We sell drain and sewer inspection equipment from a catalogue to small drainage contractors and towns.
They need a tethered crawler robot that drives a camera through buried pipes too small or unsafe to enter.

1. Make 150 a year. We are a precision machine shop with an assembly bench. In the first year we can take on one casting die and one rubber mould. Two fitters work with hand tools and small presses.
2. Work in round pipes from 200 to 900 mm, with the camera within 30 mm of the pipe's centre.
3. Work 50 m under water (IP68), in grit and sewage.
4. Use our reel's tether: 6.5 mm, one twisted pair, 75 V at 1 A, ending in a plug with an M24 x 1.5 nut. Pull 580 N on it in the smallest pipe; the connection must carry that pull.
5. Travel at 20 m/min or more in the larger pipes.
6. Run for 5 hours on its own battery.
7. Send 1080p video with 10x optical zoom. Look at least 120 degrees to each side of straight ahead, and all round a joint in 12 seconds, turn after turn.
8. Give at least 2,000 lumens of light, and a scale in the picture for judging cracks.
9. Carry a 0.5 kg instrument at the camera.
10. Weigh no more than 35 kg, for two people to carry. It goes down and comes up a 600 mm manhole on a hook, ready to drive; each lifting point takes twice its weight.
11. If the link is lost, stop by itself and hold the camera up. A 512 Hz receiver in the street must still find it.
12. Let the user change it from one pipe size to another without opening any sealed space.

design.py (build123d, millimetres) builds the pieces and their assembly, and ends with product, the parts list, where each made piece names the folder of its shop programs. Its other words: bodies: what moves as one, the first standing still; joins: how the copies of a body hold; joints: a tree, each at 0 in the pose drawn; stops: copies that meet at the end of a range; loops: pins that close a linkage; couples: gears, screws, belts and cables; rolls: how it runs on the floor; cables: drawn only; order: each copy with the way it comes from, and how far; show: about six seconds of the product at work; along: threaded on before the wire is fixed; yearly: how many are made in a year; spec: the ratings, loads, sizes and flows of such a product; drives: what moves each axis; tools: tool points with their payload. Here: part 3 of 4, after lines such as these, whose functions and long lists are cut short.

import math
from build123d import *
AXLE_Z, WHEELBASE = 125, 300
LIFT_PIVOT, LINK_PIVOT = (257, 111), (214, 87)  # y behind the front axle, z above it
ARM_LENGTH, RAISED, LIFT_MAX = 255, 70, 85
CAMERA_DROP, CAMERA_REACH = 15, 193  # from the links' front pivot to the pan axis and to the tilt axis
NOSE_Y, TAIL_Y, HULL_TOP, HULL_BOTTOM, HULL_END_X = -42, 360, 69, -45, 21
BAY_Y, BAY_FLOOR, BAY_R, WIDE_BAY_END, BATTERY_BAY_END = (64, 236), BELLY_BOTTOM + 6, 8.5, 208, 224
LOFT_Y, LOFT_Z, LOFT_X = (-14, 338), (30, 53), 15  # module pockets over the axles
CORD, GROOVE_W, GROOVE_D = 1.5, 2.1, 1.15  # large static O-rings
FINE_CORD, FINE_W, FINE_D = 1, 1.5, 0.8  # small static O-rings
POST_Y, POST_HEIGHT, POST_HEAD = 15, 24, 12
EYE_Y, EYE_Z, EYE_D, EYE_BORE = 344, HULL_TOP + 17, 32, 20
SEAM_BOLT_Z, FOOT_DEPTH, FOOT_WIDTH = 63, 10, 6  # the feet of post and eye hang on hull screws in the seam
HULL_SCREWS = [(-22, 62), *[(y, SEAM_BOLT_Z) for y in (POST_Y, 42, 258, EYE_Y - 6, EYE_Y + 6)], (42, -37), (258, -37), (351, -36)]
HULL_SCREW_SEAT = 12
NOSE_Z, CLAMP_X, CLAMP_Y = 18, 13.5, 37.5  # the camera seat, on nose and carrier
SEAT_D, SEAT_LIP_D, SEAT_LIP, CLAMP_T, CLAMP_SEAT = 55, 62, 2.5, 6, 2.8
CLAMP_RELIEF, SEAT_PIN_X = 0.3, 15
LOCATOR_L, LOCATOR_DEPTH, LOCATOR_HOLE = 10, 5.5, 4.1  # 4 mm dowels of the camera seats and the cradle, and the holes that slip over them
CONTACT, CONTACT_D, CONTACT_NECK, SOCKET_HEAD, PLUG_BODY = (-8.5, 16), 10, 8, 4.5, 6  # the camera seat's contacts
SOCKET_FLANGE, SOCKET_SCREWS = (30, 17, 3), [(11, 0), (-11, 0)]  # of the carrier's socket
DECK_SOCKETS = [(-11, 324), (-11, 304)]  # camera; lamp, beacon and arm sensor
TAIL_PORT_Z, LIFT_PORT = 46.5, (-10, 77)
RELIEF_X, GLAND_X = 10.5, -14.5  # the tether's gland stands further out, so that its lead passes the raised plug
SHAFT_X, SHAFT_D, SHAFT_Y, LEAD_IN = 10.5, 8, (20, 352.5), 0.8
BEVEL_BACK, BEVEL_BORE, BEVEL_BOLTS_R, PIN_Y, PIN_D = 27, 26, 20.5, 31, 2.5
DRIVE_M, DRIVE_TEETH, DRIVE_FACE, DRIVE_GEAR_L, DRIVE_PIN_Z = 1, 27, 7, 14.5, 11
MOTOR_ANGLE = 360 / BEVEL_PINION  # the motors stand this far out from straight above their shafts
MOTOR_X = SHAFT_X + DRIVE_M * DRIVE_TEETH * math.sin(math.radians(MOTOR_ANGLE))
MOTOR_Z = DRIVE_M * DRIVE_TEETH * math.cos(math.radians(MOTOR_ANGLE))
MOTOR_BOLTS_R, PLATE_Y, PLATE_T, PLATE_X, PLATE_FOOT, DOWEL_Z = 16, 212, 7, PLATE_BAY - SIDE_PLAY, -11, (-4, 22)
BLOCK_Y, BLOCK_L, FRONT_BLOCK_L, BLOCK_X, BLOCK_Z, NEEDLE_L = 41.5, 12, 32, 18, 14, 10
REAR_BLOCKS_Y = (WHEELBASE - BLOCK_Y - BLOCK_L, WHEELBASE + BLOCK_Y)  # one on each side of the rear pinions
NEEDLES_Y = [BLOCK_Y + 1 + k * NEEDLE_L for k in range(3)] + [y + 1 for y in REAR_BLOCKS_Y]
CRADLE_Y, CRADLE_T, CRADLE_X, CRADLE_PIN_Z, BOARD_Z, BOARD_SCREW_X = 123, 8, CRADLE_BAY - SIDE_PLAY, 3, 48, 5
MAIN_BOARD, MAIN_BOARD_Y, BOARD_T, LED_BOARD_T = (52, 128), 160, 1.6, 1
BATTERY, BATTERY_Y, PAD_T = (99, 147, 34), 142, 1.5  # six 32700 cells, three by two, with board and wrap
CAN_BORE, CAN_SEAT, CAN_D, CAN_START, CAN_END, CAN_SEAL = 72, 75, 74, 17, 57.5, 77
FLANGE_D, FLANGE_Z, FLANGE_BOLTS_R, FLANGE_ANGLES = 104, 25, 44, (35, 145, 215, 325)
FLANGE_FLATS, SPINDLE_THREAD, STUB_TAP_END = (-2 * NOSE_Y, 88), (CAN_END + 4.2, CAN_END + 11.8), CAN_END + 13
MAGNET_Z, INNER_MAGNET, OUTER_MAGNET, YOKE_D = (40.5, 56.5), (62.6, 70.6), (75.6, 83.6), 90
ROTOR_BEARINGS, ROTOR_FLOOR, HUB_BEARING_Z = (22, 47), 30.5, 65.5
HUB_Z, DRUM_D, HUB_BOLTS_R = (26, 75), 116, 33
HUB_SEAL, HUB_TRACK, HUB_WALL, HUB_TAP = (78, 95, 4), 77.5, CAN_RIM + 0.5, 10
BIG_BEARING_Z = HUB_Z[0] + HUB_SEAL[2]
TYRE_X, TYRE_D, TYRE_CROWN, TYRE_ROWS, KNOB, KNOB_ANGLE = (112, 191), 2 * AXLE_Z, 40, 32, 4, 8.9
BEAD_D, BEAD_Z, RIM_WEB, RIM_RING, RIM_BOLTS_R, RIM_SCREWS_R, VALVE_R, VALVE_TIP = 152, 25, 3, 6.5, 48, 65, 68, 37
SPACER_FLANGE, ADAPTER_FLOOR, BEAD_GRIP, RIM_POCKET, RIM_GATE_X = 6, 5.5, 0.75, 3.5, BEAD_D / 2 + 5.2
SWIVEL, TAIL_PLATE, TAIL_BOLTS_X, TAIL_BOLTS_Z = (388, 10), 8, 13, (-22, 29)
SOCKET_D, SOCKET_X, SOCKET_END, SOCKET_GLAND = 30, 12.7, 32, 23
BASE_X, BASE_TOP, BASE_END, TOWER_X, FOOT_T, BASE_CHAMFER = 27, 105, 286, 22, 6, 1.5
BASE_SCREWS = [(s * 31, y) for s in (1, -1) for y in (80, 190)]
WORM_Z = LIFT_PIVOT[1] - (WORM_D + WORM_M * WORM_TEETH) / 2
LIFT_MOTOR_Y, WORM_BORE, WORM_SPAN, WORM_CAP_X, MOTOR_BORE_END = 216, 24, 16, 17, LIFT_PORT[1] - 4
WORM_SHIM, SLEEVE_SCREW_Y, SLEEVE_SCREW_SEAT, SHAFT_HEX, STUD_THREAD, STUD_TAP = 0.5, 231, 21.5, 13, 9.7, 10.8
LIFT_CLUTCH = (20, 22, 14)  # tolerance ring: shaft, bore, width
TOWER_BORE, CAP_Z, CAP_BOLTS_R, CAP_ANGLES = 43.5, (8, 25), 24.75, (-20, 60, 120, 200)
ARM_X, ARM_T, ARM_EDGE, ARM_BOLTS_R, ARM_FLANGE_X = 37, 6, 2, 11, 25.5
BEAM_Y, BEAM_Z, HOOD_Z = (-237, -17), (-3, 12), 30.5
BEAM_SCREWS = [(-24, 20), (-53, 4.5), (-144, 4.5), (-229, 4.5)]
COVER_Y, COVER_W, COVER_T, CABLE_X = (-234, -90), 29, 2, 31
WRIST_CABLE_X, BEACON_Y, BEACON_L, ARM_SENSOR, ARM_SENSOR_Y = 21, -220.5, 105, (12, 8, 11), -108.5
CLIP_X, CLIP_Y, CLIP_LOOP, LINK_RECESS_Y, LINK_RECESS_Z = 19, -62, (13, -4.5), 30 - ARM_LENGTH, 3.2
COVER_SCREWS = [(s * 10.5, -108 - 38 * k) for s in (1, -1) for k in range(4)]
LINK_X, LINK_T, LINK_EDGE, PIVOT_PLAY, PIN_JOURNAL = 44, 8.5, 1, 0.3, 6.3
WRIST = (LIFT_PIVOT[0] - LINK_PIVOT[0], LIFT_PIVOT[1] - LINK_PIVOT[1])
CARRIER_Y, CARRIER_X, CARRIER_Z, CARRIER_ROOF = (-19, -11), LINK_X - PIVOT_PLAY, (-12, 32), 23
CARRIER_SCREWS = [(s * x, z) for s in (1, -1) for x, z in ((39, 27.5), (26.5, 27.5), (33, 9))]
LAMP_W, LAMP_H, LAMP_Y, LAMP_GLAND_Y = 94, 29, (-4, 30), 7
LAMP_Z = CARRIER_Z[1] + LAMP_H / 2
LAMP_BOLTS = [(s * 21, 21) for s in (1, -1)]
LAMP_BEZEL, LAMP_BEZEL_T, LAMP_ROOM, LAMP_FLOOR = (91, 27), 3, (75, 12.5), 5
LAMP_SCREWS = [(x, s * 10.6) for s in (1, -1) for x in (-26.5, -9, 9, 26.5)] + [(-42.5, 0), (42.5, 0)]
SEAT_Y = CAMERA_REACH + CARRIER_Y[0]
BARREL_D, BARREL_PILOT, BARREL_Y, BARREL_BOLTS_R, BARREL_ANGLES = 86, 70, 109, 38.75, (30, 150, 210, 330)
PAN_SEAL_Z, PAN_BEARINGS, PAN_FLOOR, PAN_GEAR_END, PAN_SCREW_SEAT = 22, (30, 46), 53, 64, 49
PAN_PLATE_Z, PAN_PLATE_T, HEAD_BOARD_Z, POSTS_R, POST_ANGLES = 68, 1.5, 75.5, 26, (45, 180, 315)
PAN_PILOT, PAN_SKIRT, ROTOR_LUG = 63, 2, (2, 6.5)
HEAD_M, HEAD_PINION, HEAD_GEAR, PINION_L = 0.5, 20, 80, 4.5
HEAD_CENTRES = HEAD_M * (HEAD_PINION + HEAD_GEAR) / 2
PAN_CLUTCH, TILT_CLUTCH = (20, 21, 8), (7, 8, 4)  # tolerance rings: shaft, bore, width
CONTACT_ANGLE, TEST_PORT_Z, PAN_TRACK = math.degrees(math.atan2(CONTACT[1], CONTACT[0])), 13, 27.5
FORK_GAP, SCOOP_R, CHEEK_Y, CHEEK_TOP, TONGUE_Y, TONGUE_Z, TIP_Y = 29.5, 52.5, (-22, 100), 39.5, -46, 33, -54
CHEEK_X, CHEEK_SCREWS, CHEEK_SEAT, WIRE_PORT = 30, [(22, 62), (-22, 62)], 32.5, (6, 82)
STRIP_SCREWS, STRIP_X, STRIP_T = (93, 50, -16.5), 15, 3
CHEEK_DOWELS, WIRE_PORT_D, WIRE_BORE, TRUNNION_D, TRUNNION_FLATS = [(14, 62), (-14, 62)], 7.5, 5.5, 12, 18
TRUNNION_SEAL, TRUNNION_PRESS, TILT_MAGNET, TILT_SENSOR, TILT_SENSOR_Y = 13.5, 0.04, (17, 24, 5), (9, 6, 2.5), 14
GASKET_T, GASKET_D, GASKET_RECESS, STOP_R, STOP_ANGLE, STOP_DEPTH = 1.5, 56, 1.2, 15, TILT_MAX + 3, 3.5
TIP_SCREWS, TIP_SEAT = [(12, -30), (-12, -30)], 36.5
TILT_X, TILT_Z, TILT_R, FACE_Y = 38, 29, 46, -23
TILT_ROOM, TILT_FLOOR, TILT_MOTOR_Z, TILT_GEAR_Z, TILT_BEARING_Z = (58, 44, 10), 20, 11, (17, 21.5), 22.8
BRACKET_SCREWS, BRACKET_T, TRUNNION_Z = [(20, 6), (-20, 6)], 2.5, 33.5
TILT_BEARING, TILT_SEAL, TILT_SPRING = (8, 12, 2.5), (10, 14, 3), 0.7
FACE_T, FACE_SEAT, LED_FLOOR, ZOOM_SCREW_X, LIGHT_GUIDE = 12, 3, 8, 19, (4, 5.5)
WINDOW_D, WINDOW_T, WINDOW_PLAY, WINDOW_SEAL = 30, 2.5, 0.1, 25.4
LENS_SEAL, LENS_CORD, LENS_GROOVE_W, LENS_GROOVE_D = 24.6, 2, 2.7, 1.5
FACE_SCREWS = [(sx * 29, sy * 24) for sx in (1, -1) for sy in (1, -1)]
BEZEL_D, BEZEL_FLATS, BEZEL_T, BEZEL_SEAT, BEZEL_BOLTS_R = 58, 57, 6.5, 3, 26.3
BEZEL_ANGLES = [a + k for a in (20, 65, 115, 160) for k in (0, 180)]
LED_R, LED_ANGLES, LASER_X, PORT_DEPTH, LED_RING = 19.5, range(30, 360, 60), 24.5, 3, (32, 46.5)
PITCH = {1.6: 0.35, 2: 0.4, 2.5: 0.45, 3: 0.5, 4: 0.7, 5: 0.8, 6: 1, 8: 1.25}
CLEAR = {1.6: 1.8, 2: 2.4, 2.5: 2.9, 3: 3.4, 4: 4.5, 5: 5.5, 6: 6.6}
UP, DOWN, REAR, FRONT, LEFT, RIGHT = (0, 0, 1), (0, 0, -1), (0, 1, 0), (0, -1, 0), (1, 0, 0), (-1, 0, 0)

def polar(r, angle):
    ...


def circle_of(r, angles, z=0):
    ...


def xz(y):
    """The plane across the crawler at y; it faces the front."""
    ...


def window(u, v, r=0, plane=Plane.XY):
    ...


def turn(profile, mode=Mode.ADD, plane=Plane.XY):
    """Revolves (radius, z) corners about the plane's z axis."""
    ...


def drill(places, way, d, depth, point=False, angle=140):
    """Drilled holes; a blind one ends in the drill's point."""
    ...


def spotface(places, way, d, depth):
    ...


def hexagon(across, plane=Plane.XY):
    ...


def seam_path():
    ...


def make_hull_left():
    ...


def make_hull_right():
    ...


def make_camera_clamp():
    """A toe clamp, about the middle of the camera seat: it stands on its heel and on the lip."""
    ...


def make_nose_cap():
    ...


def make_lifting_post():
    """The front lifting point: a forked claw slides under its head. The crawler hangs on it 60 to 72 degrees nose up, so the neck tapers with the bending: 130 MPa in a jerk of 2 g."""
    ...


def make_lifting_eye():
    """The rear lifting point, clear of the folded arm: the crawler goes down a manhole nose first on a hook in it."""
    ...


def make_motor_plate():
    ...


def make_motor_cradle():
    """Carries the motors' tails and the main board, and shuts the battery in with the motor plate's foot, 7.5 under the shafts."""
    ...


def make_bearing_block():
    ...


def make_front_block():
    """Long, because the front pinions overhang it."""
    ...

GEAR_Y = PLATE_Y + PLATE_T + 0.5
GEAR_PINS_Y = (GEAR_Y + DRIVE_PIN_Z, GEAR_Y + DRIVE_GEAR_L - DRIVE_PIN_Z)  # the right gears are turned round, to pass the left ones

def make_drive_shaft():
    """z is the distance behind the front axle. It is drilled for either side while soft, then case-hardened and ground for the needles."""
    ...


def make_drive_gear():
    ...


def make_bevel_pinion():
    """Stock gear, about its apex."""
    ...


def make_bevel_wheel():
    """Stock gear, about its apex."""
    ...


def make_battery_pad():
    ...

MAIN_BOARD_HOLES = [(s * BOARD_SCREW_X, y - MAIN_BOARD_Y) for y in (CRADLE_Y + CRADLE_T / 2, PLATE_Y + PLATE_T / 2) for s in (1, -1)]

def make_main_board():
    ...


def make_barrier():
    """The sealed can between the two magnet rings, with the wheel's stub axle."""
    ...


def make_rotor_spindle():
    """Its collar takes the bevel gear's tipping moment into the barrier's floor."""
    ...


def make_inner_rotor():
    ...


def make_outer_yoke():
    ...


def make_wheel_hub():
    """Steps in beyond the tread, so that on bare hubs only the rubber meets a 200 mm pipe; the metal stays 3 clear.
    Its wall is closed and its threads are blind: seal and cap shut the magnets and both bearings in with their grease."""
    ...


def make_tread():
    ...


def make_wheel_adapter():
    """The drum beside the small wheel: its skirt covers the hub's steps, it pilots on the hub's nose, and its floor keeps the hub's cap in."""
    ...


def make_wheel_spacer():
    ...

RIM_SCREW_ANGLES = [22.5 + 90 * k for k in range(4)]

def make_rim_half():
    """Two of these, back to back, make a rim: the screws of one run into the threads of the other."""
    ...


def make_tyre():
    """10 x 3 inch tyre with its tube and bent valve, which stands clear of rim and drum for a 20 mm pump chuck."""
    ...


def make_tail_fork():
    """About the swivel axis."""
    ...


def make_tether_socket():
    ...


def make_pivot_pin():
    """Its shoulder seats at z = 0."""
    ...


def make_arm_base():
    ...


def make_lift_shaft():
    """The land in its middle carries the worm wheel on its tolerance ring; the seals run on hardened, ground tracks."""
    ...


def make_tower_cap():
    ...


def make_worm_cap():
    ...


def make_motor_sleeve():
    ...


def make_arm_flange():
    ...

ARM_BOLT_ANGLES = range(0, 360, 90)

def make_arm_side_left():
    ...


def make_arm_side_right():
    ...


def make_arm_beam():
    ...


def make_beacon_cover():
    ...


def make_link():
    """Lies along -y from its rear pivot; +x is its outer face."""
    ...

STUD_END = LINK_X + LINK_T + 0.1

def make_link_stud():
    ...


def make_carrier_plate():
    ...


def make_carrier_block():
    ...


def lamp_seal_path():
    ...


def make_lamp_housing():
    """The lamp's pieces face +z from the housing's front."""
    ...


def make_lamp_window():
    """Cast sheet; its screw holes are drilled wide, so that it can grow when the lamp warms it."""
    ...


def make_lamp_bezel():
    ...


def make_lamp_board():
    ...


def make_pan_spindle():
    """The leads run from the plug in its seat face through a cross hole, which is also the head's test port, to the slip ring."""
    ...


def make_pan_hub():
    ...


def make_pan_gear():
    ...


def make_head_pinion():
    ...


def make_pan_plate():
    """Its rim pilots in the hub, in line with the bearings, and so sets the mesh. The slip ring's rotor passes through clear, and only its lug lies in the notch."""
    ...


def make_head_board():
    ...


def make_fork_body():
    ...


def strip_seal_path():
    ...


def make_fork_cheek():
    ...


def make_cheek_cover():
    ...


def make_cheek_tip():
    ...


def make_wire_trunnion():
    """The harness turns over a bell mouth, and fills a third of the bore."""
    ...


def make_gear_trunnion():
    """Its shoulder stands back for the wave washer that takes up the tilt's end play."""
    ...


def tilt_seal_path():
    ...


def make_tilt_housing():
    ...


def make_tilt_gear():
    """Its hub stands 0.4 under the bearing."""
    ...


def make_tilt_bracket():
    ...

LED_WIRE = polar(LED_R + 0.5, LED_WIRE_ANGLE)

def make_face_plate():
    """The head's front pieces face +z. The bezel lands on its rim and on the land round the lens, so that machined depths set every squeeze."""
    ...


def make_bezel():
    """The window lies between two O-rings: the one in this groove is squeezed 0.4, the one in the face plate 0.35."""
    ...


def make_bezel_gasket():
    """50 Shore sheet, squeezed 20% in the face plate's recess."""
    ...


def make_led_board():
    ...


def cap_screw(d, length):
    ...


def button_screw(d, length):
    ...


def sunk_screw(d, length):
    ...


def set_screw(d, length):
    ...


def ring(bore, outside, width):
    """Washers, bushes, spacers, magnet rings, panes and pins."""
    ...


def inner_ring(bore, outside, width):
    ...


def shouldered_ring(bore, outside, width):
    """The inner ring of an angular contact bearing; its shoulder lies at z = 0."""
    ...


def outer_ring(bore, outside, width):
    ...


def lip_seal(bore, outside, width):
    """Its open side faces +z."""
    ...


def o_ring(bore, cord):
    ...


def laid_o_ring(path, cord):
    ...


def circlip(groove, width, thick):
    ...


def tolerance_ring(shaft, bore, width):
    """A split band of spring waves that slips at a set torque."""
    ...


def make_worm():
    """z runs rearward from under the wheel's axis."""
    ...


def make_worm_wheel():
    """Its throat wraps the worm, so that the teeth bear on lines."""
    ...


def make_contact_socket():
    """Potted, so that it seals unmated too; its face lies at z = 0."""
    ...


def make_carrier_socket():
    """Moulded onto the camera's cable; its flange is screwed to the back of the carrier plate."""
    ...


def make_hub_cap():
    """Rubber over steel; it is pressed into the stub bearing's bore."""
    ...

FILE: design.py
def make_slip_ring_rotor():
    """z runs from the camera seat."""
    with BuildPart() as rotor:
        turn([(1.5, 43), (2.5, 43), (2.5, 71), (1.5, 71)])
        extrude(window((-ROTOR_LUG[1], -2), (-ROTOR_LUG[0] / 2, ROTOR_LUG[0] / 2), 0, Plane.XY.offset(PAN_PLATE_Z - 0.5)), PAN_PLATE_T + 1)  # drive lug
    return rotor.part


def make_contact_plug():
    with BuildPart() as plug:
        turn([(0, -4.5), (2.5, -4.5), (2.95, -4), (2.95, 0), (CONTACT_D / 2, 0), (CONTACT_D / 2, PLUG_BODY), (0, PLUG_BODY)])
    return plug.part


def make_deck_socket():
    """M12 x 1, IEC 61076-2-101."""
    with BuildPart() as socket:
        extrude(hexagon(15), 3)
        turn([(0, -7), (6, -7), (6, 11), (0, 11)])
    return socket.part


def make_deck_plug():
    """Angled; its cable leaves along x."""
    with BuildPart() as plug:
        turn([(6, 4), (7.4, 4), (7.4, 14), (6, 15), (6, 28, 4), (0, 28), (0, 11), (6, 11)])
        turn([(0, 0), (5, 0), (5, 12), (3.8, 18), (0, 18)], plane=Plane((0, 0, 22), z_dir=LEFT))
    return plug.part


def make_relief_valve():
    with BuildPart() as valve:
        extrude(hexagon(11), 4)
        turn([(0, -6), (4, -6), (4, 4), (5, 4), (5, 9, 1.5), (0, 9)])
    return valve.part


def make_cable_clip():
    """About its screw, under z = 0."""
    reach, drop = CLIP_LOOP
    with BuildPart() as clip:
        extrude(window((-4, reach), (-3.5, 3.5)), -1)
        turn([(3.5, -3.5), (-drop, -3.5), (-drop, 3.5), (3.5, 3.5)], plane=Plane((reach, 0, drop), z_dir=REAR))
        drill([(0, 0, 0)], DOWN, CLEAR[3], 1)
    return clip.part


def box_part(size, r):
    with BuildPart() as box:
        extrude(window((-size[0] / 2, size[0] / 2), (-size[2] / 2, size[2] / 2), r, xz(0)), size[1] / 2, both=True)
    return box.part


def make_gland():
    with BuildPart() as gland:
        with BuildSketch():
            RegularPolygon(5.5, 6, major_radius=False)
        extrude(amount=3)
        turn([(0, -4.5), (4, -4.5), (4, 3), (5, 3), (5, 10, 2), (0, 10)])
        Cylinder(2.6, 30, mode=Mode.SUBTRACT)
    return gland.part


def make_tether_plug():
    end = SOCKET_END
    with BuildPart() as plug:
        turn([(0, end + 1), (7.9, end + 1), (7.9, end + 4), (6.8, end + 4), (6.8, end + 4 + GROOVE_W), (7.9, end + 4 + GROOVE_W), (7.9, end + 12), (12, end + 12), (12, end + 2), (16, end + 2), (16, end + 18), (12, end + 20), (12, end + 27), (7, end + 31), (4.5, end + 39), (0, end + 39)])
        with BuildSketch(Plane.XY.offset(end + 4)):
            with PolarLocations(16.5, 16):
                Circle(1.5)
        extrude(amount=12, mode=Mode.SUBTRACT)
    return plug.part


def gear_motor(d, length, boss, bore, bolts, thread):
    """A planetary gearmotor behind z = 0."""
    with BuildPart() as motor:
        turn([(0, -length), (d / 2 - 2, -length), (d / 2 - 2, -0.89 * length), (d / 2 - 0.1, -0.89 * length), (d / 2 - 0.1, -0.38 * length), (d / 2, -0.38 * length), (d / 2, 0), (boss / 2, 0), (boss / 2, 2), (bore / 2 + 0.02, 2), (bore / 2 + 0.02, -5), (0, -5)])
        spotface(bolts, DOWN, thread, 2 * thread)
    return motor.part


def motor_shaft(d, length, flat):
    with BuildPart() as shaft:
        turn([(0, -4.9), (d / 2, -4.9), (d / 2, length), (0, length)])
        extrude(window((flat - d / 2, d), (-d, d), 0, Plane.XY.offset(0.27 * length)), length, mode=Mode.SUBTRACT)
    return shaft.part


def make_drive_motor_shaft():
    with BuildPart() as shaft:
        turn([(0, -4.9), (SHAFT_D / 2, -4.9), (SHAFT_D / 2, 22), (0, 22)])
        drill([(SHAFT_D / 2, 0, y - PLATE_Y) for y in GEAR_PINS_Y], RIGHT, PIN_D, SHAFT_D)
    return shaft.part


def make_micro_motor():
    """N20 with encoder; its two screws lie along y."""
    with BuildPart() as motor:
        extrude(window((-5, 5), (-6, 6)), -9)
        with BuildSketch(Plane.XY.offset(-9)):
            Circle(6)
            Rectangle(10, 13, mode=Mode.INTERSECT)
        extrude(amount=-17)
        extrude(window((-5, 5), (-6, 6), 0, Plane.XY.offset(-26)), -1)
        turn([(0, -32), (3.8, -32), (3.8, -27), (2, -27), (2, 0.8), (0, 0.8)])
        spotface([(0, 0, 0.8)], DOWN, 3.04, 5.8)
        spotface([(0, s * 4.5, 0) for s in (1, -1)], DOWN, 1.6, 2.1)
    return motor.part


def make_zoom_block():
    with BuildPart() as zoom:
        extrude(window((-21, 21), (-16, 16), 2), -40)
        turn([(0, 8), (7, 8.5), (7, 10), (10, 10), (10, 11.5), (12, 11.5), (12, 0), (0, 0)])
        spotface([(s * ZOOM_SCREW_X, 0, 0) for s in (1, -1)], DOWN, 2, 5)
    return zoom.part


# ================================================================ places
def frame(at, z_dir, x_dir=None):
    return Location(Plane(at, x_dir=x_dir, z_dir=z_dir))


def at_z(z, angle=0):
    return Pos(0, 0, z) * Rot(0, 0, angle)


SWING = (-ARM_LENGTH * math.cos(math.radians(RAISED)), ARM_LENGTH * math.sin(math.radians(RAISED)))
SIDES = (1, -1)
FLIP = Rot(180, 0, 0)
HULL = Pos(0, 0, AXLE_Z)
WHEELS = [HULL * frame((0, axle, 0), (s, 0, 0), (0, s, 0)) for s in SIDES for axle in (0, WHEELBASE)]
RIMS = [wheel * at_z(x, angle) for wheel in WHEELS for x, angle in zip(TYRE_X, (0, 45))]
TYRES = [rim * turned for rim, turned in zip(RIMS, [FLIP, Pos()] * 4)]  # the inner tyres' valves face the hull
LEAN = [(s * math.sin(math.radians(MOTOR_ANGLE)), 0, math.cos(math.radians(MOTOR_ANGLE))) for s in SIDES]
SHAFTS = [HULL * frame((s * SHAFT_X, 0, 0), REAR, lean) for s, lean in zip(SIDES, LEAN)]
MOTORS = [HULL * frame((s * MOTOR_X, PLATE_Y, MOTOR_Z), REAR, lean) for s, lean in zip(SIDES, LEAN)]
GEAR_SEATS = [at_z(GEAR_Y), at_z(GEAR_Y + DRIVE_GEAR_L) * FLIP]
DRIVE_GEARS = [axis * place for axis, place in zip(SHAFTS + [motor * at_z(-PLATE_Y) for motor in MOTORS], GEAR_SEATS * 2)]
NOSE = HULL * frame((0, NOSE_Y, NOSE_Z), FRONT, LEFT)
TAIL = HULL * Pos(0, *SWIVEL)
SOCKET = TAIL * frame((0, 0, 0), REAR, LEFT)
TOWER = [HULL * frame((0, *LIFT_PIVOT), (s, 0, 0), (0, s, 0)) for s in SIDES]
WORM = HULL * frame((0, LIFT_PIVOT[0], WORM_Z), REAR, DOWN)
LIFT_CONTACT = HULL * Pos(*LIFT_PORT, HULL_TOP)
LIFT_MOTOR = WORM * at_z(LIFT_MOTOR_Y - LIFT_PIVOT[0])
ARM = HULL * Pos(0, *LIFT_PIVOT) * Rot(-RAISED, 0, 0)
ARM_HUBS = [ARM * frame((0, 0, 0), (s, 0, 0), (0, -1, 1)) for s in SIDES]
LIFT_SHAFT = ARM_HUBS[0]
CLIPS = [ARM * Pos(s * CLIP_X, CLIP_Y, BEAM_Z[0]) * Rot(0, 0, 90 - 90 * s) for s in SIDES]
LINKS = [HULL * Pos(s * LINK_X, *LINK_PIVOT) * Rot(-RAISED, 0, 0) * Rot(0, 90 - 90 * s, 0) for s in SIDES]
STUDS = [HULL * frame((0, *LINK_PIVOT), (s, 0, 0), REAR) for s in SIDES]
CARRIER = HULL * Pos(0, LINK_PIVOT[0] + SWING[0], LINK_PIVOT[1] + SWING[1])
PINS = ([CARRIER * frame((s * (ARM_X - PIVOT_PLAY), *WRIST), (s, 0, 0)) for s in SIDES] + [CARRIER * frame((s * CARRIER_X, 0, 0), (s, 0, 0)) for s in SIDES]
        + [TAIL * frame((s * SOCKET_X, 0, 0), (s, 0, 0)) for s in SIDES])
LAMP = CARRIER * frame((0, LAMP_Y[0], LAMP_Z), FRONT, LEFT)
HEAD = CARRIER * Pos(0, -CAMERA_REACH, -CAMERA_DROP)
PAN = HEAD * frame((0, SEAT_Y, 0), FRONT, LEFT)
CLAMPS = [place * at_z(0, angle) for place in (NOSE, PAN) for angle in (0, 180)]
CHEEKS = [HEAD, HEAD * Rot(0, 180, 0)]
FACE = HEAD * frame((0, FACE_Y, 0), FRONT, LEFT)
BEZEL = FACE * at_z(FACE_T)
MICRO_MOTORS = [PAN * Pos(HEAD_CENTRES, 0, PAN_PLATE_Z + PAN_PLATE_T) * FLIP, HEAD * Pos(0, HEAD_CENTRES, TILT_MOTOR_Z) * Rot(0, 0, 90)]
TAIL_PORTS = [HULL * frame((x, TAIL_Y, TAIL_PORT_Z), REAR, UP) for x in (RELIEF_X, GLAND_X)]
GLANDS = [TAIL_PORTS[1], SOCKET * frame((-SOCKET_X, 0, SOCKET_GLAND), RIGHT, REAR), LAMP * frame((0, -LAMP_H / 2, LAMP_Y[0] - LAMP_GLAND_Y), FRONT)]
CONTACTS = [PAN * Pos(*CONTACT, 0), LIFT_CONTACT, NOSE * Pos(*CONTACT, 0)]
CARRIER_SOCKET_SEAT = CONTACTS[0] * at_z(CARRIER_Y[0] - CARRIER_Y[1]) * FLIP
DECK = [HULL * Pos(x, y, HULL_TOP) for x, y in DECK_SOCKETS]
DECK_PLUGS = [place * at_z(0, angle) for place, angle in zip(DECK, (225, 0))]
TEST_PORT = PAN * frame(circle_of(SEAT_D / 2 - 0.5, [CONTACT_ANGLE], TEST_PORT_Z)[0], (*polar(1, CONTACT_ANGLE), 0))
DRIVE_BOLTS, LIFT_BOLTS = circle_of(MOTOR_BOLTS_R, range(45, 360, 90)), circle_of(8, (30, 150, 270))


def each(part, places):
    return [place * part for place in places]


def within(frames, *places):
    return [outer * place for outer in frames for place in places]


def round_of(r, angles, z):
    return [Pos(*p) for p in circle_of(r, angles, z)]


if __name__ == "__main__":
    assembly = Compound(children=[
        HULL * make_hull_left(),  # Hull left-1
        HULL * make_hull_right(),  # Hull right-1
        HULL * Pos(CORD / 2 - GROOVE_D, 0, 0) * laid_o_ring(seam_path(), CORD),  # Seam seal-1
        *each(cap_screw(4, 25), [HULL * frame((HULL_SCREW_SEAT, y, z), LEFT) for y, z in HULL_SCREWS]),  # Hull screw
        HULL * Pos(0, POST_Y, HULL_TOP) * make_lifting_post(),  # Lifting post-1

        HULL * frame((-FOOT_WIDTH / 2, EYE_Y, EYE_Z), LEFT, REAR) * make_lifting_eye(),  # Lifting eye-1
        NOSE * make_nose_cap(),  # Nose cap-1
        *each(make_camera_clamp(), CLAMPS),  # Camera clamp
        *each(cap_screw(3, 8), within(CLAMPS, *[Pos(s * CLAMP_X, CLAMP_Y, CLAMP_SEAT) for s in SIDES])),  # Clamp screw
        *each(make_gland(), GLANDS),  # Gland
        TAIL_PORTS[0] * make_relief_valve(),  # Relief valve-1
        *each(make_contact_socket(), CONTACTS[1:]),  # Contact socket
        CONTACTS[0] * make_carrier_socket(),  # Carrier socket-1
        *each(cap_screw(3, 10), within([CARRIER_SOCKET_SEAT], *[Pos(x, y, SOCKET_FLANGE[2]) for x, y in SOCKET_SCREWS])),  # Socket screw
        *each(make_contact_plug(), CONTACTS[:2]),  # Contact plug
        *each(o_ring(CONTACT_D + 2, FINE_CORD), within([*CONTACTS[::2], CARRIER_SOCKET_SEAT], at_z(FINE_D / 2))),  # Contact seal
        DECK[0] * at_z(0, 90) * make_deck_socket(),  # Camera socket-1
        DECK[1] * at_z(0, 90) * make_deck_socket(),  # Lamp socket-1
        DECK_PLUGS[0] * make_deck_plug(),  # Camera plug-1
        DECK_PLUGS[1] * make_deck_plug(),  # Lamp plug-1
        HULL * Pos(0, BATTERY_Y, BAY_FLOOR) * make_battery_pad(),  # Battery pad-1
        HULL * Pos(0, BATTERY_Y, BAY_FLOOR + PAD_T + BATTERY[2] / 2) * box_part(BATTERY, 4),  # Battery-1
        HULL * Pos(-1.5, 22, LOFT_Z[0] + 5) * box_part((27, 50, 10), 1),  # Tether modem-1
        HULL * Pos(-1.5, 272, LOFT_Z[0] + 5) * box_part((27, 56, 10), 1),  # Tether converter-1
        HULL * Pos(-30, PLATE_Y + 11, BAY_FLOOR + 2) * box_part((16, 8, 4), 1),  # Leak probe-1
        HULL * Pos(0, PLATE_Y, 0) * make_motor_plate(),  # Motor plate-1
        *each(ring(0, 4, 12), [HULL * frame((s * (PLATE_X - 6), PLATE_Y + PLATE_T / 2, z), (s, 0, 0)) for s in SIDES for z in DOWEL_Z]),  # Plate dowel
        HULL * Pos(0, CRADLE_Y, 0) * make_motor_cradle(),  # Motor cradle-1
        *each(ring(0, 4, LOCATOR_L), [HULL * frame((s * (CRADLE_X - LOCATOR_DEPTH), CRADLE_Y + CRADLE_T / 2, CRADLE_PIN_Z), (s, 0, 0)) for s in SIDES]),  # Cradle pin
        HULL * Pos(0, MAIN_BOARD_Y, BOARD_Z) * make_main_board(),  # Main board-1
        *each(cap_screw(3, 8), [HULL * Pos(x, MAIN_BOARD_Y + y, BOARD_Z + BOARD_T) for x, y in MAIN_BOARD_HOLES]),  # Board screw
        *each(gear_motor(42, 131, 25, 8, DRIVE_BOLTS, 4), MOTORS),  # Drive motor
        *each(make_drive_motor_shaft(), MOTORS),  # Drive motor shaft
        *each(sunk_screw(4, 14), within(MOTORS, *[Pos(x, y, PLATE_T) for x, y, _ in DRIVE_BOLTS])),  # Drive motor screw
        *each(make_drive_gear(), DRIVE_GEARS),  # Drive gear
        *each(ring(1.5, PIN_D, 12), within(DRIVE_GEARS, frame((-6, 0, DRIVE_PIN_Z), LEFT))),  # Gear pin
        *each(make_drive_shaft(), SHAFTS),  # Drive shaft
        *each(inner_ring(8, 16, 5), within(SHAFTS, at_z(PLATE_Y))),  # Shaft bearing inner
        *each(outer_ring(8, 16, 5), within(SHAFTS, at_z(PLATE_Y))),  # Shaft bearing outer
        HULL * Pos(0, BLOCK_Y, 0) * make_front_block(),  # Front block-1
        *each(make_bearing_block(), [HULL * Pos(0, y, 0) for y in REAR_BLOCKS_Y]),  # Bearing block
        *each(ring(8.04, 12, NEEDLE_L), within(SHAFTS, *map(at_z, NEEDLES_Y))),  # Needle bearing
        *each(ring(8.1, 14, 1), within(SHAFTS, at_z(BLOCK_Y - 1), at_z(WHEELBASE + BLOCK_Y - 1))),  # Thrust washer
        *each(make_bevel_pinion(), within(SHAFTS, at_z(0), at_z(WHEELBASE))),  # Bevel pinion
        *each(ring(1.5, PIN_D, 12), within(SHAFTS, *[frame((-6, 0, axle + PIN_Y), LEFT) for axle in (0, WHEELBASE)])),  # Pinion pin
        *each(make_bevel_wheel(), within(WHEELS, at_z(SHAFT_X))),  # Bevel wheel
        *each(cap_screw(4, 8), within(WHEELS, *round_of(BEVEL_BOLTS_R, (0, 120, 240), ROTOR_FLOOR))),  # Bevel screw
        *each(make_inner_rotor(), WHEELS),  # Inner rotor
        *each(ring(*INNER_MAGNET, MAGNET_Z[1] - MAGNET_Z[0]), within(WHEELS, at_z(MAGNET_Z[0]))),  # Inner magnet ring
        *each(inner_ring(12, 21, 5), within(WHEELS, *map(at_z, ROTOR_BEARINGS))),  # Rotor bearing inner
        *each(outer_ring(12, 21, 5), within(WHEELS, *map(at_z, ROTOR_BEARINGS))),  # Rotor bearing outer
        *each(circlip(11.5, 2, 1), within(WHEELS, at_z(ROTOR_BEARINGS[0] - 1))),  # Rotor circlip
        *each(make_rotor_spindle(), WHEELS),  # Rotor spindle
        *each(make_barrier(), WHEELS),  # Barrier
        *each(o_ring(CAN_SEAL, CORD), within(WHEELS, at_z(HULL_END_X - GROOVE_D / 2))),  # Barrier seal
        *each(sunk_screw(4, 12), within(WHEELS, *round_of(FLANGE_BOLTS_R, FLANGE_ANGLES, FLANGE_Z))),  # Barrier screw
        *each(make_wheel_hub(), WHEELS),  # Wheel hub
        *each(make_tread(), WHEELS),  # Tread
        *each(make_outer_yoke(), WHEELS),  # Outer yoke
        *each(ring(*OUTER_MAGNET, MAGNET_Z[1] - MAGNET_Z[0]), within(WHEELS, at_z(MAGNET_Z[0]))),  # Outer magnet ring
        *each(inner_ring(75, 95, 10), within(WHEELS, at_z(BIG_BEARING_Z))),  # Hub bearing inner
        *each(outer_ring(75, 95, 10), within(WHEELS, at_z(BIG_BEARING_Z))),  # Hub bearing outer
        *each(inner_ring(17, 30, 7), within(WHEELS, at_z(HUB_BEARING_Z))),  # Stub bearing inner
        *each(outer_ring(17, 30, 7), within(WHEELS, at_z(HUB_BEARING_Z))),  # Stub bearing outer
        *each(circlip(16.2, 2.3, 1), within(WHEELS, at_z(HUB_BEARING_Z + 7))),  # Stub circlip
        *each(ring(HUB_TRACK + 0.04, HUB_SEAL[0], 4.5), within(WHEELS, at_z(FLANGE_Z))),  # Hub wear sleeve
        *each(lip_seal(*HUB_SEAL), within(WHEELS, at_z(BIG_BEARING_Z) * FLIP)),  # Hub seal
        *each(make_hub_cap(), WHEELS),  # Hub cap
        *each(make_wheel_adapter(), WHEELS),  # Wheel adapter
        *each(cap_screw(6, 14), within(WHEELS, *round_of(HUB_BOLTS_R, range(0, 360, 90), HUB_Z[1] + ADAPTER_FLOOR))),  # Adapter screw
        *each(make_rim_half(), within(RIMS, FLIP, Pos())),  # Rim half
        *each(cap_screw(5, 12), within(RIMS, *round_of(RIM_SCREWS_R, RIM_SCREW_ANGLES, RIM_RING))),  # Rim screw
        *each(make_tyre(), TYRES),  # Tyre
        *each(make_wheel_spacer(), WHEELS),  # Wheel spacer
        *each(cap_screw(6, 20), within(RIMS[::2], *round_of(RIM_BOLTS_R, range(45, 360, 90), RIM_WEB + SPACER_FLANGE))),  # Inner wheel screw
        *each(cap_screw(6, 14), within(RIMS[1::2], *round_of(RIM_BOLTS_R, range(45, 360, 90), RIM_WEB))),  # Outer wheel screw
        TAIL * make_tail_fork(),  # Tail fork-1
        *each(cap_screw(5, 20), [HULL * frame((s * TAIL_BOLTS_X, TAIL_Y + TAIL_PLATE, z), REAR) for s in SIDES for z in TAIL_BOLTS_Z]),  # Tail screw
        SOCKET * make_tether_socket(),  # Tether socket-1
        SOCKET * make_tether_plug(),  # Tether plug-1
        SOCKET * at_z(SOCKET_END + 4 + GROOVE_W / 2) * o_ring(13.3, CORD),  # Plug seal-1
        SOCKET * at_z(SOCKET_END - 4.5) * ring(0, 15.94, 5.5),  # Socket insert-1
        *each(make_pivot_pin(), PINS),  # Pivot pin
        *each(ring(8.04, 10.04, 6), within(PINS, at_z(PIVOT_PLAY))),  # Pivot bush
        HULL * make_arm_base(),  # Arm base-1
        *each(cap_screw(4, 14), [HULL * Pos(x, y, HULL_TOP + FOOT_T) for x, y in BASE_SCREWS]),  # Base screw
        LIFT_CONTACT * at_z(GROOVE_D / 2) * o_ring(CONTACT_D + 2, CORD),  # Lift port seal-1
        LIFT_MOTOR * gear_motor(22, 125, 10, 6, LIFT_BOLTS, 2),  # Lift motor-1
        LIFT_MOTOR * motor_shaft(6, 15, 5.5),  # Lift motor shaft-1
        LIFT_MOTOR * make_motor_sleeve(),  # Motor sleeve-1
        *each(cap_screw(2, 6), [LIFT_MOTOR * Pos(x, y, 3) for x, y, _ in LIFT_BOLTS]),  # Lift motor screw
        HULL * frame((SLEEVE_SCREW_SEAT, SLEEVE_SCREW_Y, WORM_Z), LEFT) * ring(4.1, 7, 1),  # Sleeve screw seal-1
        HULL * frame((SLEEVE_SCREW_SEAT + 1, SLEEVE_SCREW_Y, WORM_Z), LEFT) * cap_screw(4, 12),  # Sleeve screw-1
        WORM * make_worm(),  # Worm-1
        *each(shouldered_ring(12, 24, 6), within([WORM], at_z(-WORM_SPAN) * FLIP, at_z(WORM_SPAN))),  # Worm bearing inner
        *each(outer_ring(12, 24, 6), within([WORM], at_z(-WORM_SPAN - 6), at_z(WORM_SPAN))),  # Worm bearing outer
        WORM * at_z(WORM_SPAN + 6) * ring(17, 23.9, WORM_SHIM),  # Worm shim-1
        WORM * at_z(BASE_END - LIFT_PIVOT[0], 90) * make_worm_cap(),  # Worm cap-1
        WORM * at_z(BASE_END - LIFT_PIVOT[0] - 4.2 + GROOVE_W / 2) * o_ring(WORM_BORE - GROOVE_D - CORD, CORD),  # Worm cap seal-1
        *each(cap_screw(4, 10), [HULL * frame((s * WORM_CAP_X, BASE_END + 4, WORM_Z), REAR) for s in SIDES]),  # Worm cap screw
        LIFT_SHAFT * make_worm_wheel(),  # Worm wheel-1
        LIFT_SHAFT * make_lift_shaft(),  # Lift shaft-1
        LIFT_SHAFT * at_z(-LIFT_CLUTCH[2] / 2) * tolerance_ring(*LIFT_CLUTCH),  # Lift clutch-1
        *each(make_tower_cap(), TOWER),  # Tower cap
        *each(o_ring(TOWER_BORE - GROOVE_D - CORD, CORD), within(TOWER, at_z(16 + GROOVE_W / 2))),  # Tower cap seal
        *each(sunk_screw(2.5, 8), within(TOWER, *round_of(CAP_BOLTS_R, CAP_ANGLES, CAP_Z[1]))),  # Tower cap screw
        *each(inner_ring(15, 24, 5), within(TOWER, at_z(CAP_Z[0]))),  # Lift bearing inner
        *each(outer_ring(15, 24, 5), within(TOWER, at_z(CAP_Z[0]))),  # Lift bearing outer
        *each(lip_seal(15, 26, 7), within(TOWER, at_z(CAP_Z[1] - 7))),  # Lift seal
        *each(make_arm_flange(), ARM_HUBS),  # Arm flange
        ARM * Pos(ARM_X, 0, 0) * make_arm_side_left(),  # Arm side left-1
        ARM * Pos(-ARM_X, 0, 0) * make_arm_side_right(),  # Arm side right-1
        *each(button_screw(4, 12), [ARM * frame((s * (ARM_X + ARM_T), y, z), (s, 0, 0)) for s in SIDES for y, z in BEAM_SCREWS + [polar(ARM_BOLTS_R, a) for a in ARM_BOLT_ANGLES]]),  # Arm screw
        *each(button_screw(5, 16), within(ARM_HUBS, at_z(ARM_X + ARM_T))),  # Shaft screw
        ARM * make_arm_beam(),  # Arm beam-1
        ARM * frame((0, BEACON_Y, BEAM_Z[0] + 6), REAR) * ring(0, 12, BEACON_L),  # Beacon-1
        ARM * Pos(0, ARM_SENSOR_Y, BEAM_Z[0] + 12 - ARM_SENSOR[2] / 2) * box_part(ARM_SENSOR, 1),  # Arm sensor-1
        ARM * Pos(0, 0, BEAM_Z[0] - COVER_T) * make_beacon_cover(),  # Beacon cover-1
        *each(sunk_screw(2.5, 8), [ARM * frame((x, y, BEAM_Z[0] - COVER_T), DOWN) for x, y in COVER_SCREWS]),  # Cover screw
        *each(make_cable_clip(), CLIPS),  # Cable clip
        *each(button_screw(3, 6), within(CLIPS, at_z(-1) * FLIP)),  # Clip screw
        *each(button_screw(3, 6), within(CLIPS, at_z(BEAM_Z[1] - BEAM_Z[0]))),  # Hood screw
        *each(make_link(), LINKS),  # Link
        *each(button_screw(3, 5), [link * frame((LINK_T - 3, LINK_RECESS_Y, -s * LINK_RECESS_Z), LEFT) for s, link in zip(SIDES, LINKS)]),  # Link recess screw
        *each(make_link_stud(), STUDS),  # Link stud
        *each(ring(10.04, 12.04, 8), within(STUDS, at_z(LINK_X + 0.25))),  # Link bush
        *each(ring(6.4, 18, 1.6), within(STUDS, at_z(STUD_END))),  # Link washer
        *each(button_screw(6, 12), within(STUDS, at_z(STUD_END + 1.6))),  # Link screw
        CARRIER * make_carrier_block(),  # Carrier block-1
        CARRIER * make_carrier_plate(),  # Carrier plate-1
        *each(sunk_screw(3, 16), [CARRIER * frame((x, CARRIER_Y[0], z), FRONT) for x, z in CARRIER_SCREWS]),  # Carrier screw
        LAMP * make_lamp_housing(),  # Lamp housing-1
        *each(cap_screw(4, 16), [CARRIER * frame((x, y, CARRIER_ROOF), DOWN) for x, y in LAMP_BOLTS]),  # Lamp screw
        LAMP * at_z(-LAMP_FLOOR) * make_lamp_board(),  # Lamp board-1
        LAMP * at_z(FINE_CORD / 2 - FINE_D) * laid_o_ring(lamp_seal_path(), FINE_CORD),  # Lamp seal-1
        LAMP * make_lamp_window(),  # Lamp window-1
        LAMP * at_z(LAMP_BEZEL_T) * make_lamp_bezel(),  # Lamp bezel-1
        *each(sunk_screw(2, 10), [LAMP * Pos(x, y, 2 * LAMP_BEZEL_T) for x, y in LAMP_SCREWS]),  # Lamp bezel screw
        PAN * make_pan_spindle(),  # Pan spindle-1
        *each(ring(0, 4, LOCATOR_L), within([PAN, NOSE], Pos(SEAT_PIN_X, 0, -LOCATOR_DEPTH))),  # Seat pin
        PAN * make_pan_hub(),  # Pan hub-1
        PAN * at_z(PAN_SEAL_Z + 7) * FLIP * lip_seal(28, 40, 7),  # Pan seal-1
        *each(inner_ring(25, 37, 7), within([PAN], *map(at_z, PAN_BEARINGS))),  # Pan bearing inner
        *each(outer_ring(25, 37, 7), within([PAN], *map(at_z, PAN_BEARINGS))),  # Pan bearing outer
        PAN * make_pan_gear(),  # Pan gear-1
        PAN * at_z(PAN_FLOOR + 1.5) * tolerance_ring(*PAN_CLUTCH),  # Pan clutch-1
        PAN * at_z(PAN_SEAL_Z - 1) * ring(PAN_TRACK + 0.04, 28, 8),  # Pan wear sleeve-1
        TEST_PORT * set_screw(8, 6),  # Test screw-1
        PAN * at_z(PAN_GEAR_END) * circlip(19, 2.6, 1.2),  # Pan circlip-1
        PAN * at_z(41) * ring(5.1, 12.5, 25),  # Slip ring-1
        PAN * make_slip_ring_rotor(),  # Slip ring rotor-1
        PAN * at_z(PAN_PLATE_Z) * make_pan_plate(),  # Pan plate-1
        *each(ring(2.7, 5, PAN_PLATE_Z - PAN_FLOOR), within([PAN], *round_of(POSTS_R, POST_ANGLES, PAN_FLOOR))),  # Plate spacer
        *each(ring(2.7, 5, HEAD_BOARD_Z - PAN_PLATE_Z - PAN_PLATE_T), within([PAN], *round_of(POSTS_R, POST_ANGLES, PAN_PLATE_Z + PAN_PLATE_T))),  # Board spacer
        PAN * at_z(HEAD_BOARD_Z) * make_head_board(),  # Head board-1
        *each(cap_screw(2.5, 30), within([PAN], *round_of(POSTS_R, POST_ANGLES, HEAD_BOARD_Z + BOARD_T))),  # Head board screw
        *each(make_micro_motor(), MICRO_MOTORS),  # Head motor
        *each(motor_shaft(3, 10, 2.5), within(MICRO_MOTORS, at_z(0, 180 / HEAD_PINION))),  # Head motor shaft
        *each(cap_screw(1.6, 3), within(MICRO_MOTORS, *[Pos(0, s * 4.5, PAN_PLATE_T) for s in SIDES])),  # Head motor screw
        *each(make_head_pinion(), within(MICRO_MOTORS, at_z(10 - PINION_L, 180 / HEAD_PINION))),  # Head pinion
        HEAD * make_fork_body(),  # Fork body-1
        PAN * at_z(SEAT_Y - BARREL_Y + 1.5 + GROOVE_W / 2) * o_ring(BARREL_PILOT - GROOVE_D - CORD, CORD),  # Barrel seal-1
        *each(cap_screw(3, 25), [PAN * place * FLIP for place in round_of(BARREL_BOLTS_R, BARREL_ANGLES, PAN_SCREW_SEAT)]),  # Barrel screw
        *each(make_fork_cheek(), CHEEKS),  # Fork cheek
        *each(o_ring(WIRE_PORT_D + 2, FINE_CORD), within(CHEEKS, Pos(*WIRE_PORT, FORK_GAP - FINE_D / 2))),  # Wire port seal
        *each(cap_screw(4, 12), within(CHEEKS, *[Pos(x, y, CHEEK_SEAT) for x, y in CHEEK_SCREWS])),  # Cheek screw
        *each(ring(0, 3, 8), within(CHEEKS, *[Pos(x, y, FORK_GAP - 4) for x, y in CHEEK_DOWELS])),  # Cheek dowel
        *each(ring(6.5, WIRE_PORT_D + 0.15, 9), within(CHEEKS, Pos(*WIRE_PORT, FORK_GAP - 5))),  # Wire port sleeve
        *each(laid_o_ring(strip_seal_path(), CORD), within(CHEEKS, at_z(CORD / 2 - GROOVE_D))),  # Cheek cover seal
        *each(make_cheek_cover(), within(CHEEKS, at_z(CHEEK_TOP))),  # Cheek cover
        *each(sunk_screw(3, 8), within(CHEEKS, *[Pos(0, y, CHEEK_TOP + STRIP_T) for y in STRIP_SCREWS])),  # Cheek cover screw
        *each(make_cheek_tip(), CHEEKS),  # Cheek tip
        *each(cap_screw(2.5, 6), within(CHEEKS, *[Pos(x, y, TIP_SEAT) for x, y in TIP_SCREWS])),  # Tip screw
        CHEEKS[0] * make_gear_trunnion(),  # Gear trunnion-1
        CHEEKS[1] * make_wire_trunnion(),  # Wire trunnion-1
        *each(o_ring(TRUNNION_SEAL, FINE_CORD), within(CHEEKS, at_z(TRUNNION_Z - FINE_D / 2))),  # Trunnion seal
        HEAD * Pos(0, TILT_SENSOR_Y, TRUNNION_Z + TILT_SENSOR[2] / 2) * box_part(TILT_SENSOR, 0.3),  # Tilt sensor-1
        HEAD * at_z(TILT_Z - TILT_MAGNET[2] - 0.1) * ring(*TILT_MAGNET),  # Tilt magnet-1
        HEAD * make_tilt_housing(),  # Tilt housing-1
        *each(ring(0, 3, 6), within(CHEEKS, Pos(0, STOP_R, TILT_Z - STOP_DEPTH))),  # Stop pin
        *each(inner_ring(*TILT_BEARING), within(CHEEKS, at_z(TILT_BEARING_Z))),  # Tilt bearing inner
        *each(outer_ring(*TILT_BEARING), within(CHEEKS, at_z(TILT_BEARING_Z))),  # Tilt bearing outer
        CHEEKS[0] * at_z(TILT_BEARING_Z + TILT_BEARING[2]) * ring(8.1, 9.6, TILT_SPRING + 0.2),  # Tilt wave washer-1
        *each(lip_seal(*TILT_SEAL), within(CHEEKS, at_z(TILT_Z - TILT_SEAL[2]))),  # Tilt seal
        HEAD * at_z(TILT_GEAR_Z[0] + 0.4) * tolerance_ring(*TILT_CLUTCH),  # Tilt clutch-1
        HEAD * at_z(TILT_GEAR_Z[0]) * make_tilt_gear(),  # Tilt gear-1
        HEAD * make_tilt_bracket(),  # Tilt bracket-1
        *each(sunk_screw(3, 8), [HEAD * frame((x, TILT_FLOOR - BRACKET_T, z), FRONT) for x, z in BRACKET_SCREWS]),  # Bracket screw
        HEAD * Pos(0, FINE_D - FINE_CORD / 2, 0) * laid_o_ring(tilt_seal_path(), FINE_CORD),  # Face seal-1
        FACE * make_face_plate(),  # Face plate-1
        *each(cap_screw(2.5, 10), [FACE * Pos(x, y, FACE_SEAT) for x, y in FACE_SCREWS]),  # Face screw
        FACE * make_zoom_block(),  # Zoom block-1
        *each(sunk_screw(2, 12), [FACE * Pos(s * ZOOM_SCREW_X, 0, LED_FLOOR) for s in SIDES]),  # Zoom screw
        *each(ring(0, 4, LED_FLOOR), within([FACE], *round_of(LASER_X, (0, 180), 0))),  # Laser
        FACE * at_z(LED_FLOOR) * make_led_board(),  # LED board-1
        FACE * Pos(*LED_WIRE, 0) * ring(5, 6.7, LED_FLOOR - 0.5),  # LED wire sleeve-1
        BEZEL * ring(0, WINDOW_D, WINDOW_T),  # Lens window-1
        BEZEL * at_z(WINDOW_T + (WINDOW_PLAY + LENS_GROOVE_D) / 2) * o_ring(LENS_SEAL, LENS_CORD),  # Lens seal-1
        BEZEL * at_z(-GROOVE_D / 2) * o_ring(WINDOW_SEAL, CORD),  # Window seal-1
        BEZEL * at_z(-GASKET_RECESS) * make_bezel_gasket(),  # Bezel gasket-1
        BEZEL * make_bezel(),  # Bezel-1
        *each(cap_screw(2, 8), within([BEZEL], *round_of(BEZEL_BOLTS_R, BEZEL_ANGLES, BEZEL_SEAT))),  # Bezel screw
        *each(ring(0, 6, 1.5), within([BEZEL], *round_of(LED_R, LED_ANGLES, BEZEL_T - PORT_DEPTH))),  # LED window
        *each(ring(0, *LIGHT_GUIDE), within([BEZEL], *round_of(LED_R, LED_ANGLES, BEZEL_T - PORT_DEPTH - LIGHT_GUIDE[1]))),  # Light guide
        *each(ring(0, 6, 1.5), within([BEZEL], *round_of(LASER_X, (0, 180), BEZEL_T - PORT_DEPTH))),  # Laser window
    ])


# ================================================================ product
def copies(name, first, last=None, step=1):
    """copies("Pin", 3) is Pin-1 to Pin-3; copies("Pin", 2, 4) is Pin-2 to Pin-4."""
    first, last = (1, first) if last is None else (first, last)
    return [f"{name}-{k}" for k in range(first, last + 1, step)]


def share(k, **counts):
    """The copies that belong to the kth of several like units, so many of each piece."""
    return [copy for name, n in counts.items() for copy in copies(name.replace("_", " "), k * n + 1, k * n + n)]


def point(place, x=0, y=0, z=0):
    return [round(v, 3) for v in (place * Pos(x, y, z)).position]


def way(place, x=0, y=0, z=1):
    return [round(v, 6) for v in (place * Pos(x, y, z)).position - place.position]


def made(folder, material, finish, **more):
    return {"folder": folder, "material": material, "finish": finish, **more}


def bought(name, material, finish, grams, **more):
    return {"bought": name, "material": material, "finish": finish, "grams": grams, **more}


def screw(name):
    return {"bought": name, "material": STAINLESS, "finish": "stainless steel"}


def seal(name):
    return {"bought": name, "material": "rubber NBR", "finish": "black rubber"}


def thread(male, d, pitch, start, end):
    return {"male": male, "d": d, "pitch": pitch, "from": list(start), "to": list(end)}


def tapped(places, d, depth):
    return [thread(False, d, PITCH[d], (x, y, z), (x, y, z - depth)) for x, y, z in places]

def races(name, size, *grams):
    more = [dict(material="stainless steel 420" if "stainless" in size else "bearing steel 100Cr6", grams=g) for g in grams] or [{}, {}]
    return {f"{name} {race}": {"bought": size, "finish": "steel", **extra} for race, extra in zip(("inner", "outer"), more)}


ALU, STAINLESS, BLACK, BRIGHT = "aluminium 6061-T6", "stainless steel 316", "black anodised", "stainless steel"
DRIVE_MOTOR = "planetary gear motor 42 mm with cross-drilled shaft, 24 V 45 W, 110 rpm, 2.7 N m at 2.3 A, 8 N m peak, Hall encoder"
LIFT_GEAR_MOTOR = "high-torque planetary gear motor 22 mm, 6 mm D-shaft, 18 V 25 W, 35 rpm, 2.5 N m at 1.1 A, 3.5 N m peak, encoder, spring-applied brake that holds 1 N m at the output shaft, 125 long"
HEAD_MOTOR = "micro metal gear motor N20, 6 V, 30 rpm, 0.14 N m, encoder"
SLIP_RING = "capsule slip ring 12.5 mm, 8 ways, 2 A, two twisted pairs for 100BASE-TX, rotor with drive lug"
WORM_SET = "worm gearbox set 26:1, 28 between centres, module 1.5, 20 N m running, 40 N m peak: hardened and ground worm, throated CuSn12Ni wheel"
DECK_POLES = {"Camera": "8 poles, A-coded, 2 A", "Lamp": "12 poles, A-coded, 1.5 A"}  # IEC 61076-2-101; neither plug enters the other's socket
pieces = {
    "Hull left": made("hull_left", ALU, BLACK), "Hull right": made("hull_right", ALU, BLACK),
    "Lifting post": made("lifting_post", STAINLESS, BRIGHT), "Lifting eye": made("lifting_eye", STAINLESS, BRIGHT), "Nose cap": made("nose_cap", "acetal (POM)", "black plastic"),
    "Camera clamp": made("camera_clamp", STAINLESS, BRIGHT), "Battery pad": made("battery_pad", "foam", "black foam"),
    "Motor plate": made("motor_plate", ALU, "aluminium"), "Motor cradle": made("motor_cradle", ALU, "aluminium"),
    "Front block": made("front_block", ALU, "aluminium"), "Bearing block": made("bearing_block", ALU, "aluminium"),
    "Main board": made("main_board", "FR4", "green plastic"),
    "Drive gear": made("drive_gear", "alloy steel 42CrMo4", "blackened steel"), "Drive shaft": made("drive_shaft", "case-hardening steel 16MnCr5", "steel"),
    "Inner rotor": made("inner_rotor", "free-cutting steel 11SMnPb30", "zinc steel"),
    "Rotor spindle": made("rotor_spindle", "alloy steel 42CrMo4", "blackened steel", threads=[thread(True, 8, 1.25, (0, 0, SPINDLE_THREAD[0]), (0, 0, SPINDLE_THREAD[1]))]),
    "Barrier": made("barrier", STAINLESS, BRIGHT, threads=[thread(False, 8, 1.25, (0, 0, CAN_END + 2.5), (0, 0, STUB_TAP_END))]),
    "Outer yoke": made("outer_yoke", "stainless steel 430", BRIGHT), "Wheel hub": made("wheel_hub", ALU, BLACK), "Tread": made("tread", "rubber NR", "#2e2e2e rubber"),
    "Wheel adapter": made("wheel_adapter", ALU, BLACK), "Wheel spacer": made("wheel_spacer", ALU, BLACK), "Rim half": made("rim_half", "aluminium A380", "black paint"),
    "Tail fork": made("tail_fork", ALU, BLACK),
    "Tether socket": made("tether_socket", STAINLESS, BRIGHT, threads=[thread(False, 6, 1, (SOCKET_X, 0, 0), (-SOCKET_X, 0, 0)), thread(True, 24, 1.5, (0, 0, SOCKET_END + 3), (0, 0, SOCKET_END + 12))]),
    "Pivot pin": made("pivot_pin", STAINLESS, BRIGHT, threads=[thread(True, 6, 1, (0, 0, -1.6), (0, 0, -9))]),
    "Arm base": made("arm_base", ALU, BLACK, threads=[thread(False, 8, 1, (s * BASE_X, *LINK_PIVOT), (s * (BASE_X - STUD_TAP), *LINK_PIVOT)) for s in SIDES]),
    "Motor sleeve": made("motor_sleeve", ALU, "aluminium"), "Worm cap": made("worm_cap", ALU, BLACK),
    "Lift shaft": made("lift_shaft", "stainless steel 420", BRIGHT), "Tower cap": made("tower_cap", ALU, BLACK),
    "Arm flange": made("arm_flange", STAINLESS, BRIGHT), "Arm beam": made("arm_beam", ALU, BLACK),
    "Arm side left": made("arm_side_left", ALU, BLACK), "Arm side right": made("arm_side_right", ALU, BLACK),
    "Beacon cover": made("beacon_cover", "acetal (POM)", "white plastic"), "Link": made("link", STAINLESS, BRIGHT),
    "Link stud": made("link_stud", STAINLESS, BRIGHT, threads=[thread(True, 8, 1, (0, 0, BASE_X - 1.6), (0, 0, BASE_X - STUD_THREAD))]),
    "Carrier block": made("carrier_block", ALU, BLACK, threads=[thread(False, 6, 1, (s * x, y, z), (s * (x - depth), y, z)) for s in SIDES
                                                                 for x, y, z, depth in ((CARRIER_X, 0, 0, 11), (ARM_X - PIVOT_PLAY, *WRIST, 9.7))]),
    "Carrier plate": made("carrier_plate", ALU, BLACK), "Lamp housing": made("lamp_housing", ALU, BLACK), "Lamp board": made("lamp_board", "FR4", "white plastic"),
    "Lamp window": made("lamp_window", "acrylic", "clear"), "Lamp bezel": made("lamp_bezel", STAINLESS, BRIGHT),
    "Pan spindle": made("pan_spindle", ALU, "aluminium"), "Pan hub": made("pan_hub", ALU, BLACK), "Pan gear": made("pan_gear", "brass C360", "brass"),
    "Pan plate": made("pan_plate", ALU, "aluminium"), "Head board": made("head_board", "FR4", "green plastic"), "Head pinion": made("head_pinion", "stainless steel 303", BRIGHT),
    "Fork body": made("fork_body", ALU, BLACK), "Fork cheek": made("fork_cheek", ALU, BLACK),
    "Cheek cover": made("cheek_cover", ALU, BLACK), "Cheek tip": made("cheek_tip", ALU, "aluminium"),
    "Gear trunnion": made("gear_trunnion", STAINLESS, BRIGHT), "Wire trunnion": made("wire_trunnion", STAINLESS, BRIGHT),
    "Tilt housing": made("tilt_housing", ALU, BLACK), "Tilt gear": made("tilt_gear", "brass C360", "brass"), "Tilt bracket": made("tilt_bracket", ALU, "aluminium"),
    "Face plate": made("face_plate", ALU, BLACK), "LED board": made("led_board", "FR4", "white plastic"),
    "Bezel gasket": made("bezel_gasket", "rubber NBR", "black rubber"), "Bezel": made("bezel", STAINLESS, BRIGHT),

    "Tyre": bought("pneumatic off-road tyre 10 x 3 (80/65-6) with inner tube, bent valve 37 long", "rubber NR", "#262626 rubber", 720),
    "Battery": bought("lithium iron phosphate battery pack 19.2 V 6 Ah, 15 A, 6 x 32700, with a protection board that reads its thermistor", "lithium cells", "blue plastic", 900),
    "Tether modem": bought("two-wire Ethernet modem module with two 100BASE-TX ports, 5 V 2 W", "FR4", "green plastic", 20),
    "Tether converter": bought("DC converter and charger module 75 V to 21.6 V 60 W, fused, with line-sensing contact", "aluminium", "aluminium", 45),
    "Leak probe": bought("leak sensor probe 3.3 V", "plastic", "red plastic", 1),
    "Beacon": bought("sonde 512 Hz, coil on ferrite rod with its own oscillator, potted, 19 V 1 W, takes 12 to 24 V DC", "ferrite", "black plastic", 50),
    "Drive motor": bought(DRIVE_MOTOR, "steel", "zinc steel", 700, threads=tapped(DRIVE_BOLTS, 4, 8)), "Drive motor shaft": bought(DRIVE_MOTOR, "steel C45", "steel", 12),
    "Lift motor": bought(LIFT_GEAR_MOTOR, "steel", "zinc steel", 260, threads=tapped(LIFT_BOLTS, 2, 4)), "Lift motor shaft": bought(LIFT_GEAR_MOTOR, "steel C45", "steel", 4),
    "Worm": bought(WORM_SET, "case-hardening steel 16MnCr5", "steel", 70), "Worm wheel": bought(WORM_SET, "phosphor bronze", "bronze", 110),
    "Lift clutch": bought("tolerance ring 20 x 22 x 14, slips at 25 to 32 N m", "stainless spring steel 301", BRIGHT, 3),
    "Pan clutch": bought("tolerance ring 20 x 21 x 8, slips at 0.8 N m", "stainless spring steel 301", BRIGHT, 0.5),
    "Tilt clutch": bought("tolerance ring 7 x 8 x 4, slips at 0.8 N m", "stainless spring steel 301", BRIGHT, 0.1),
    "Tilt wave washer": bought("wave washer 8.1 x 9.6, 1.3 free, 20 N at 0.7", "stainless spring steel 301", BRIGHT, 0.05, flexible=True),
    "Hub wear sleeve": bought("hardened, ground seal wear sleeve 77.5 x 78 x 4.5", "stainless steel 420", BRIGHT, 2),
    "Hub seal": seal("rotary shaft seal 78 x 95 x 4, slim, springless dirt lip, nbr"), "Hub cap": seal("sealing end cap 30 x 3.5, nbr over steel"),
    "Arm sensor": bought("potted inclinometer 12 x 8 x 11, 360 degrees, analogue output, 3.3 V 0.01 W, with two cores led through", "plastic", "black plastic", 2),
    "Tilt sensor": bought("absolute magnetic angle sensor 9 x 6 x 2.5, off axis, I2C, 3.3 V 0.01 W, with leads", "plastic", "black plastic", 0.3),
    "Tilt magnet": bought("neodymium ring magnet 24 x 17 x 5, N48, magnetised across, epoxy coated", "neodymium", "black plastic", 8.5),
    "Pan wear sleeve": bought("hardened, ground seal wear sleeve 27.5 x 28 x 8", "stainless steel 420", BRIGHT, 1.4),
    "Head motor": bought(HEAD_MOTOR, "steel", "zinc steel", 11, threads=tapped([(0, s * 4.5, 0) for s in SIDES], 1.6, 2.1)), "Head motor shaft": bought(HEAD_MOTOR, "steel C45", "steel", 1),
    "Bevel pinion": bought("stock bevel gear, module 1.25, 14 teeth, hardened", "alloy steel 42CrMo4", "blackened steel", 17),
    "Bevel wheel": bought("stock bevel gear, module 1.25, 42 teeth, hardened", "alloy steel 42CrMo4", "blackened steel", 105,
                          threads=tapped(circle_of(BEVEL_BOLTS_R, (0, 120, 240), BEVEL_BACK - SHAFT_X), 4, 5.5)),
    "Inner magnet ring": bought("neodymium ring magnet 70.6 x 62.6 x 16, 24 poles", "neodymium", "nickel", 100),
    "Outer magnet ring": bought("neodymium ring magnet 83.6 x 75.6 x 16, 24 poles, epoxy encapsulated", "neodymium", "black plastic", 120),
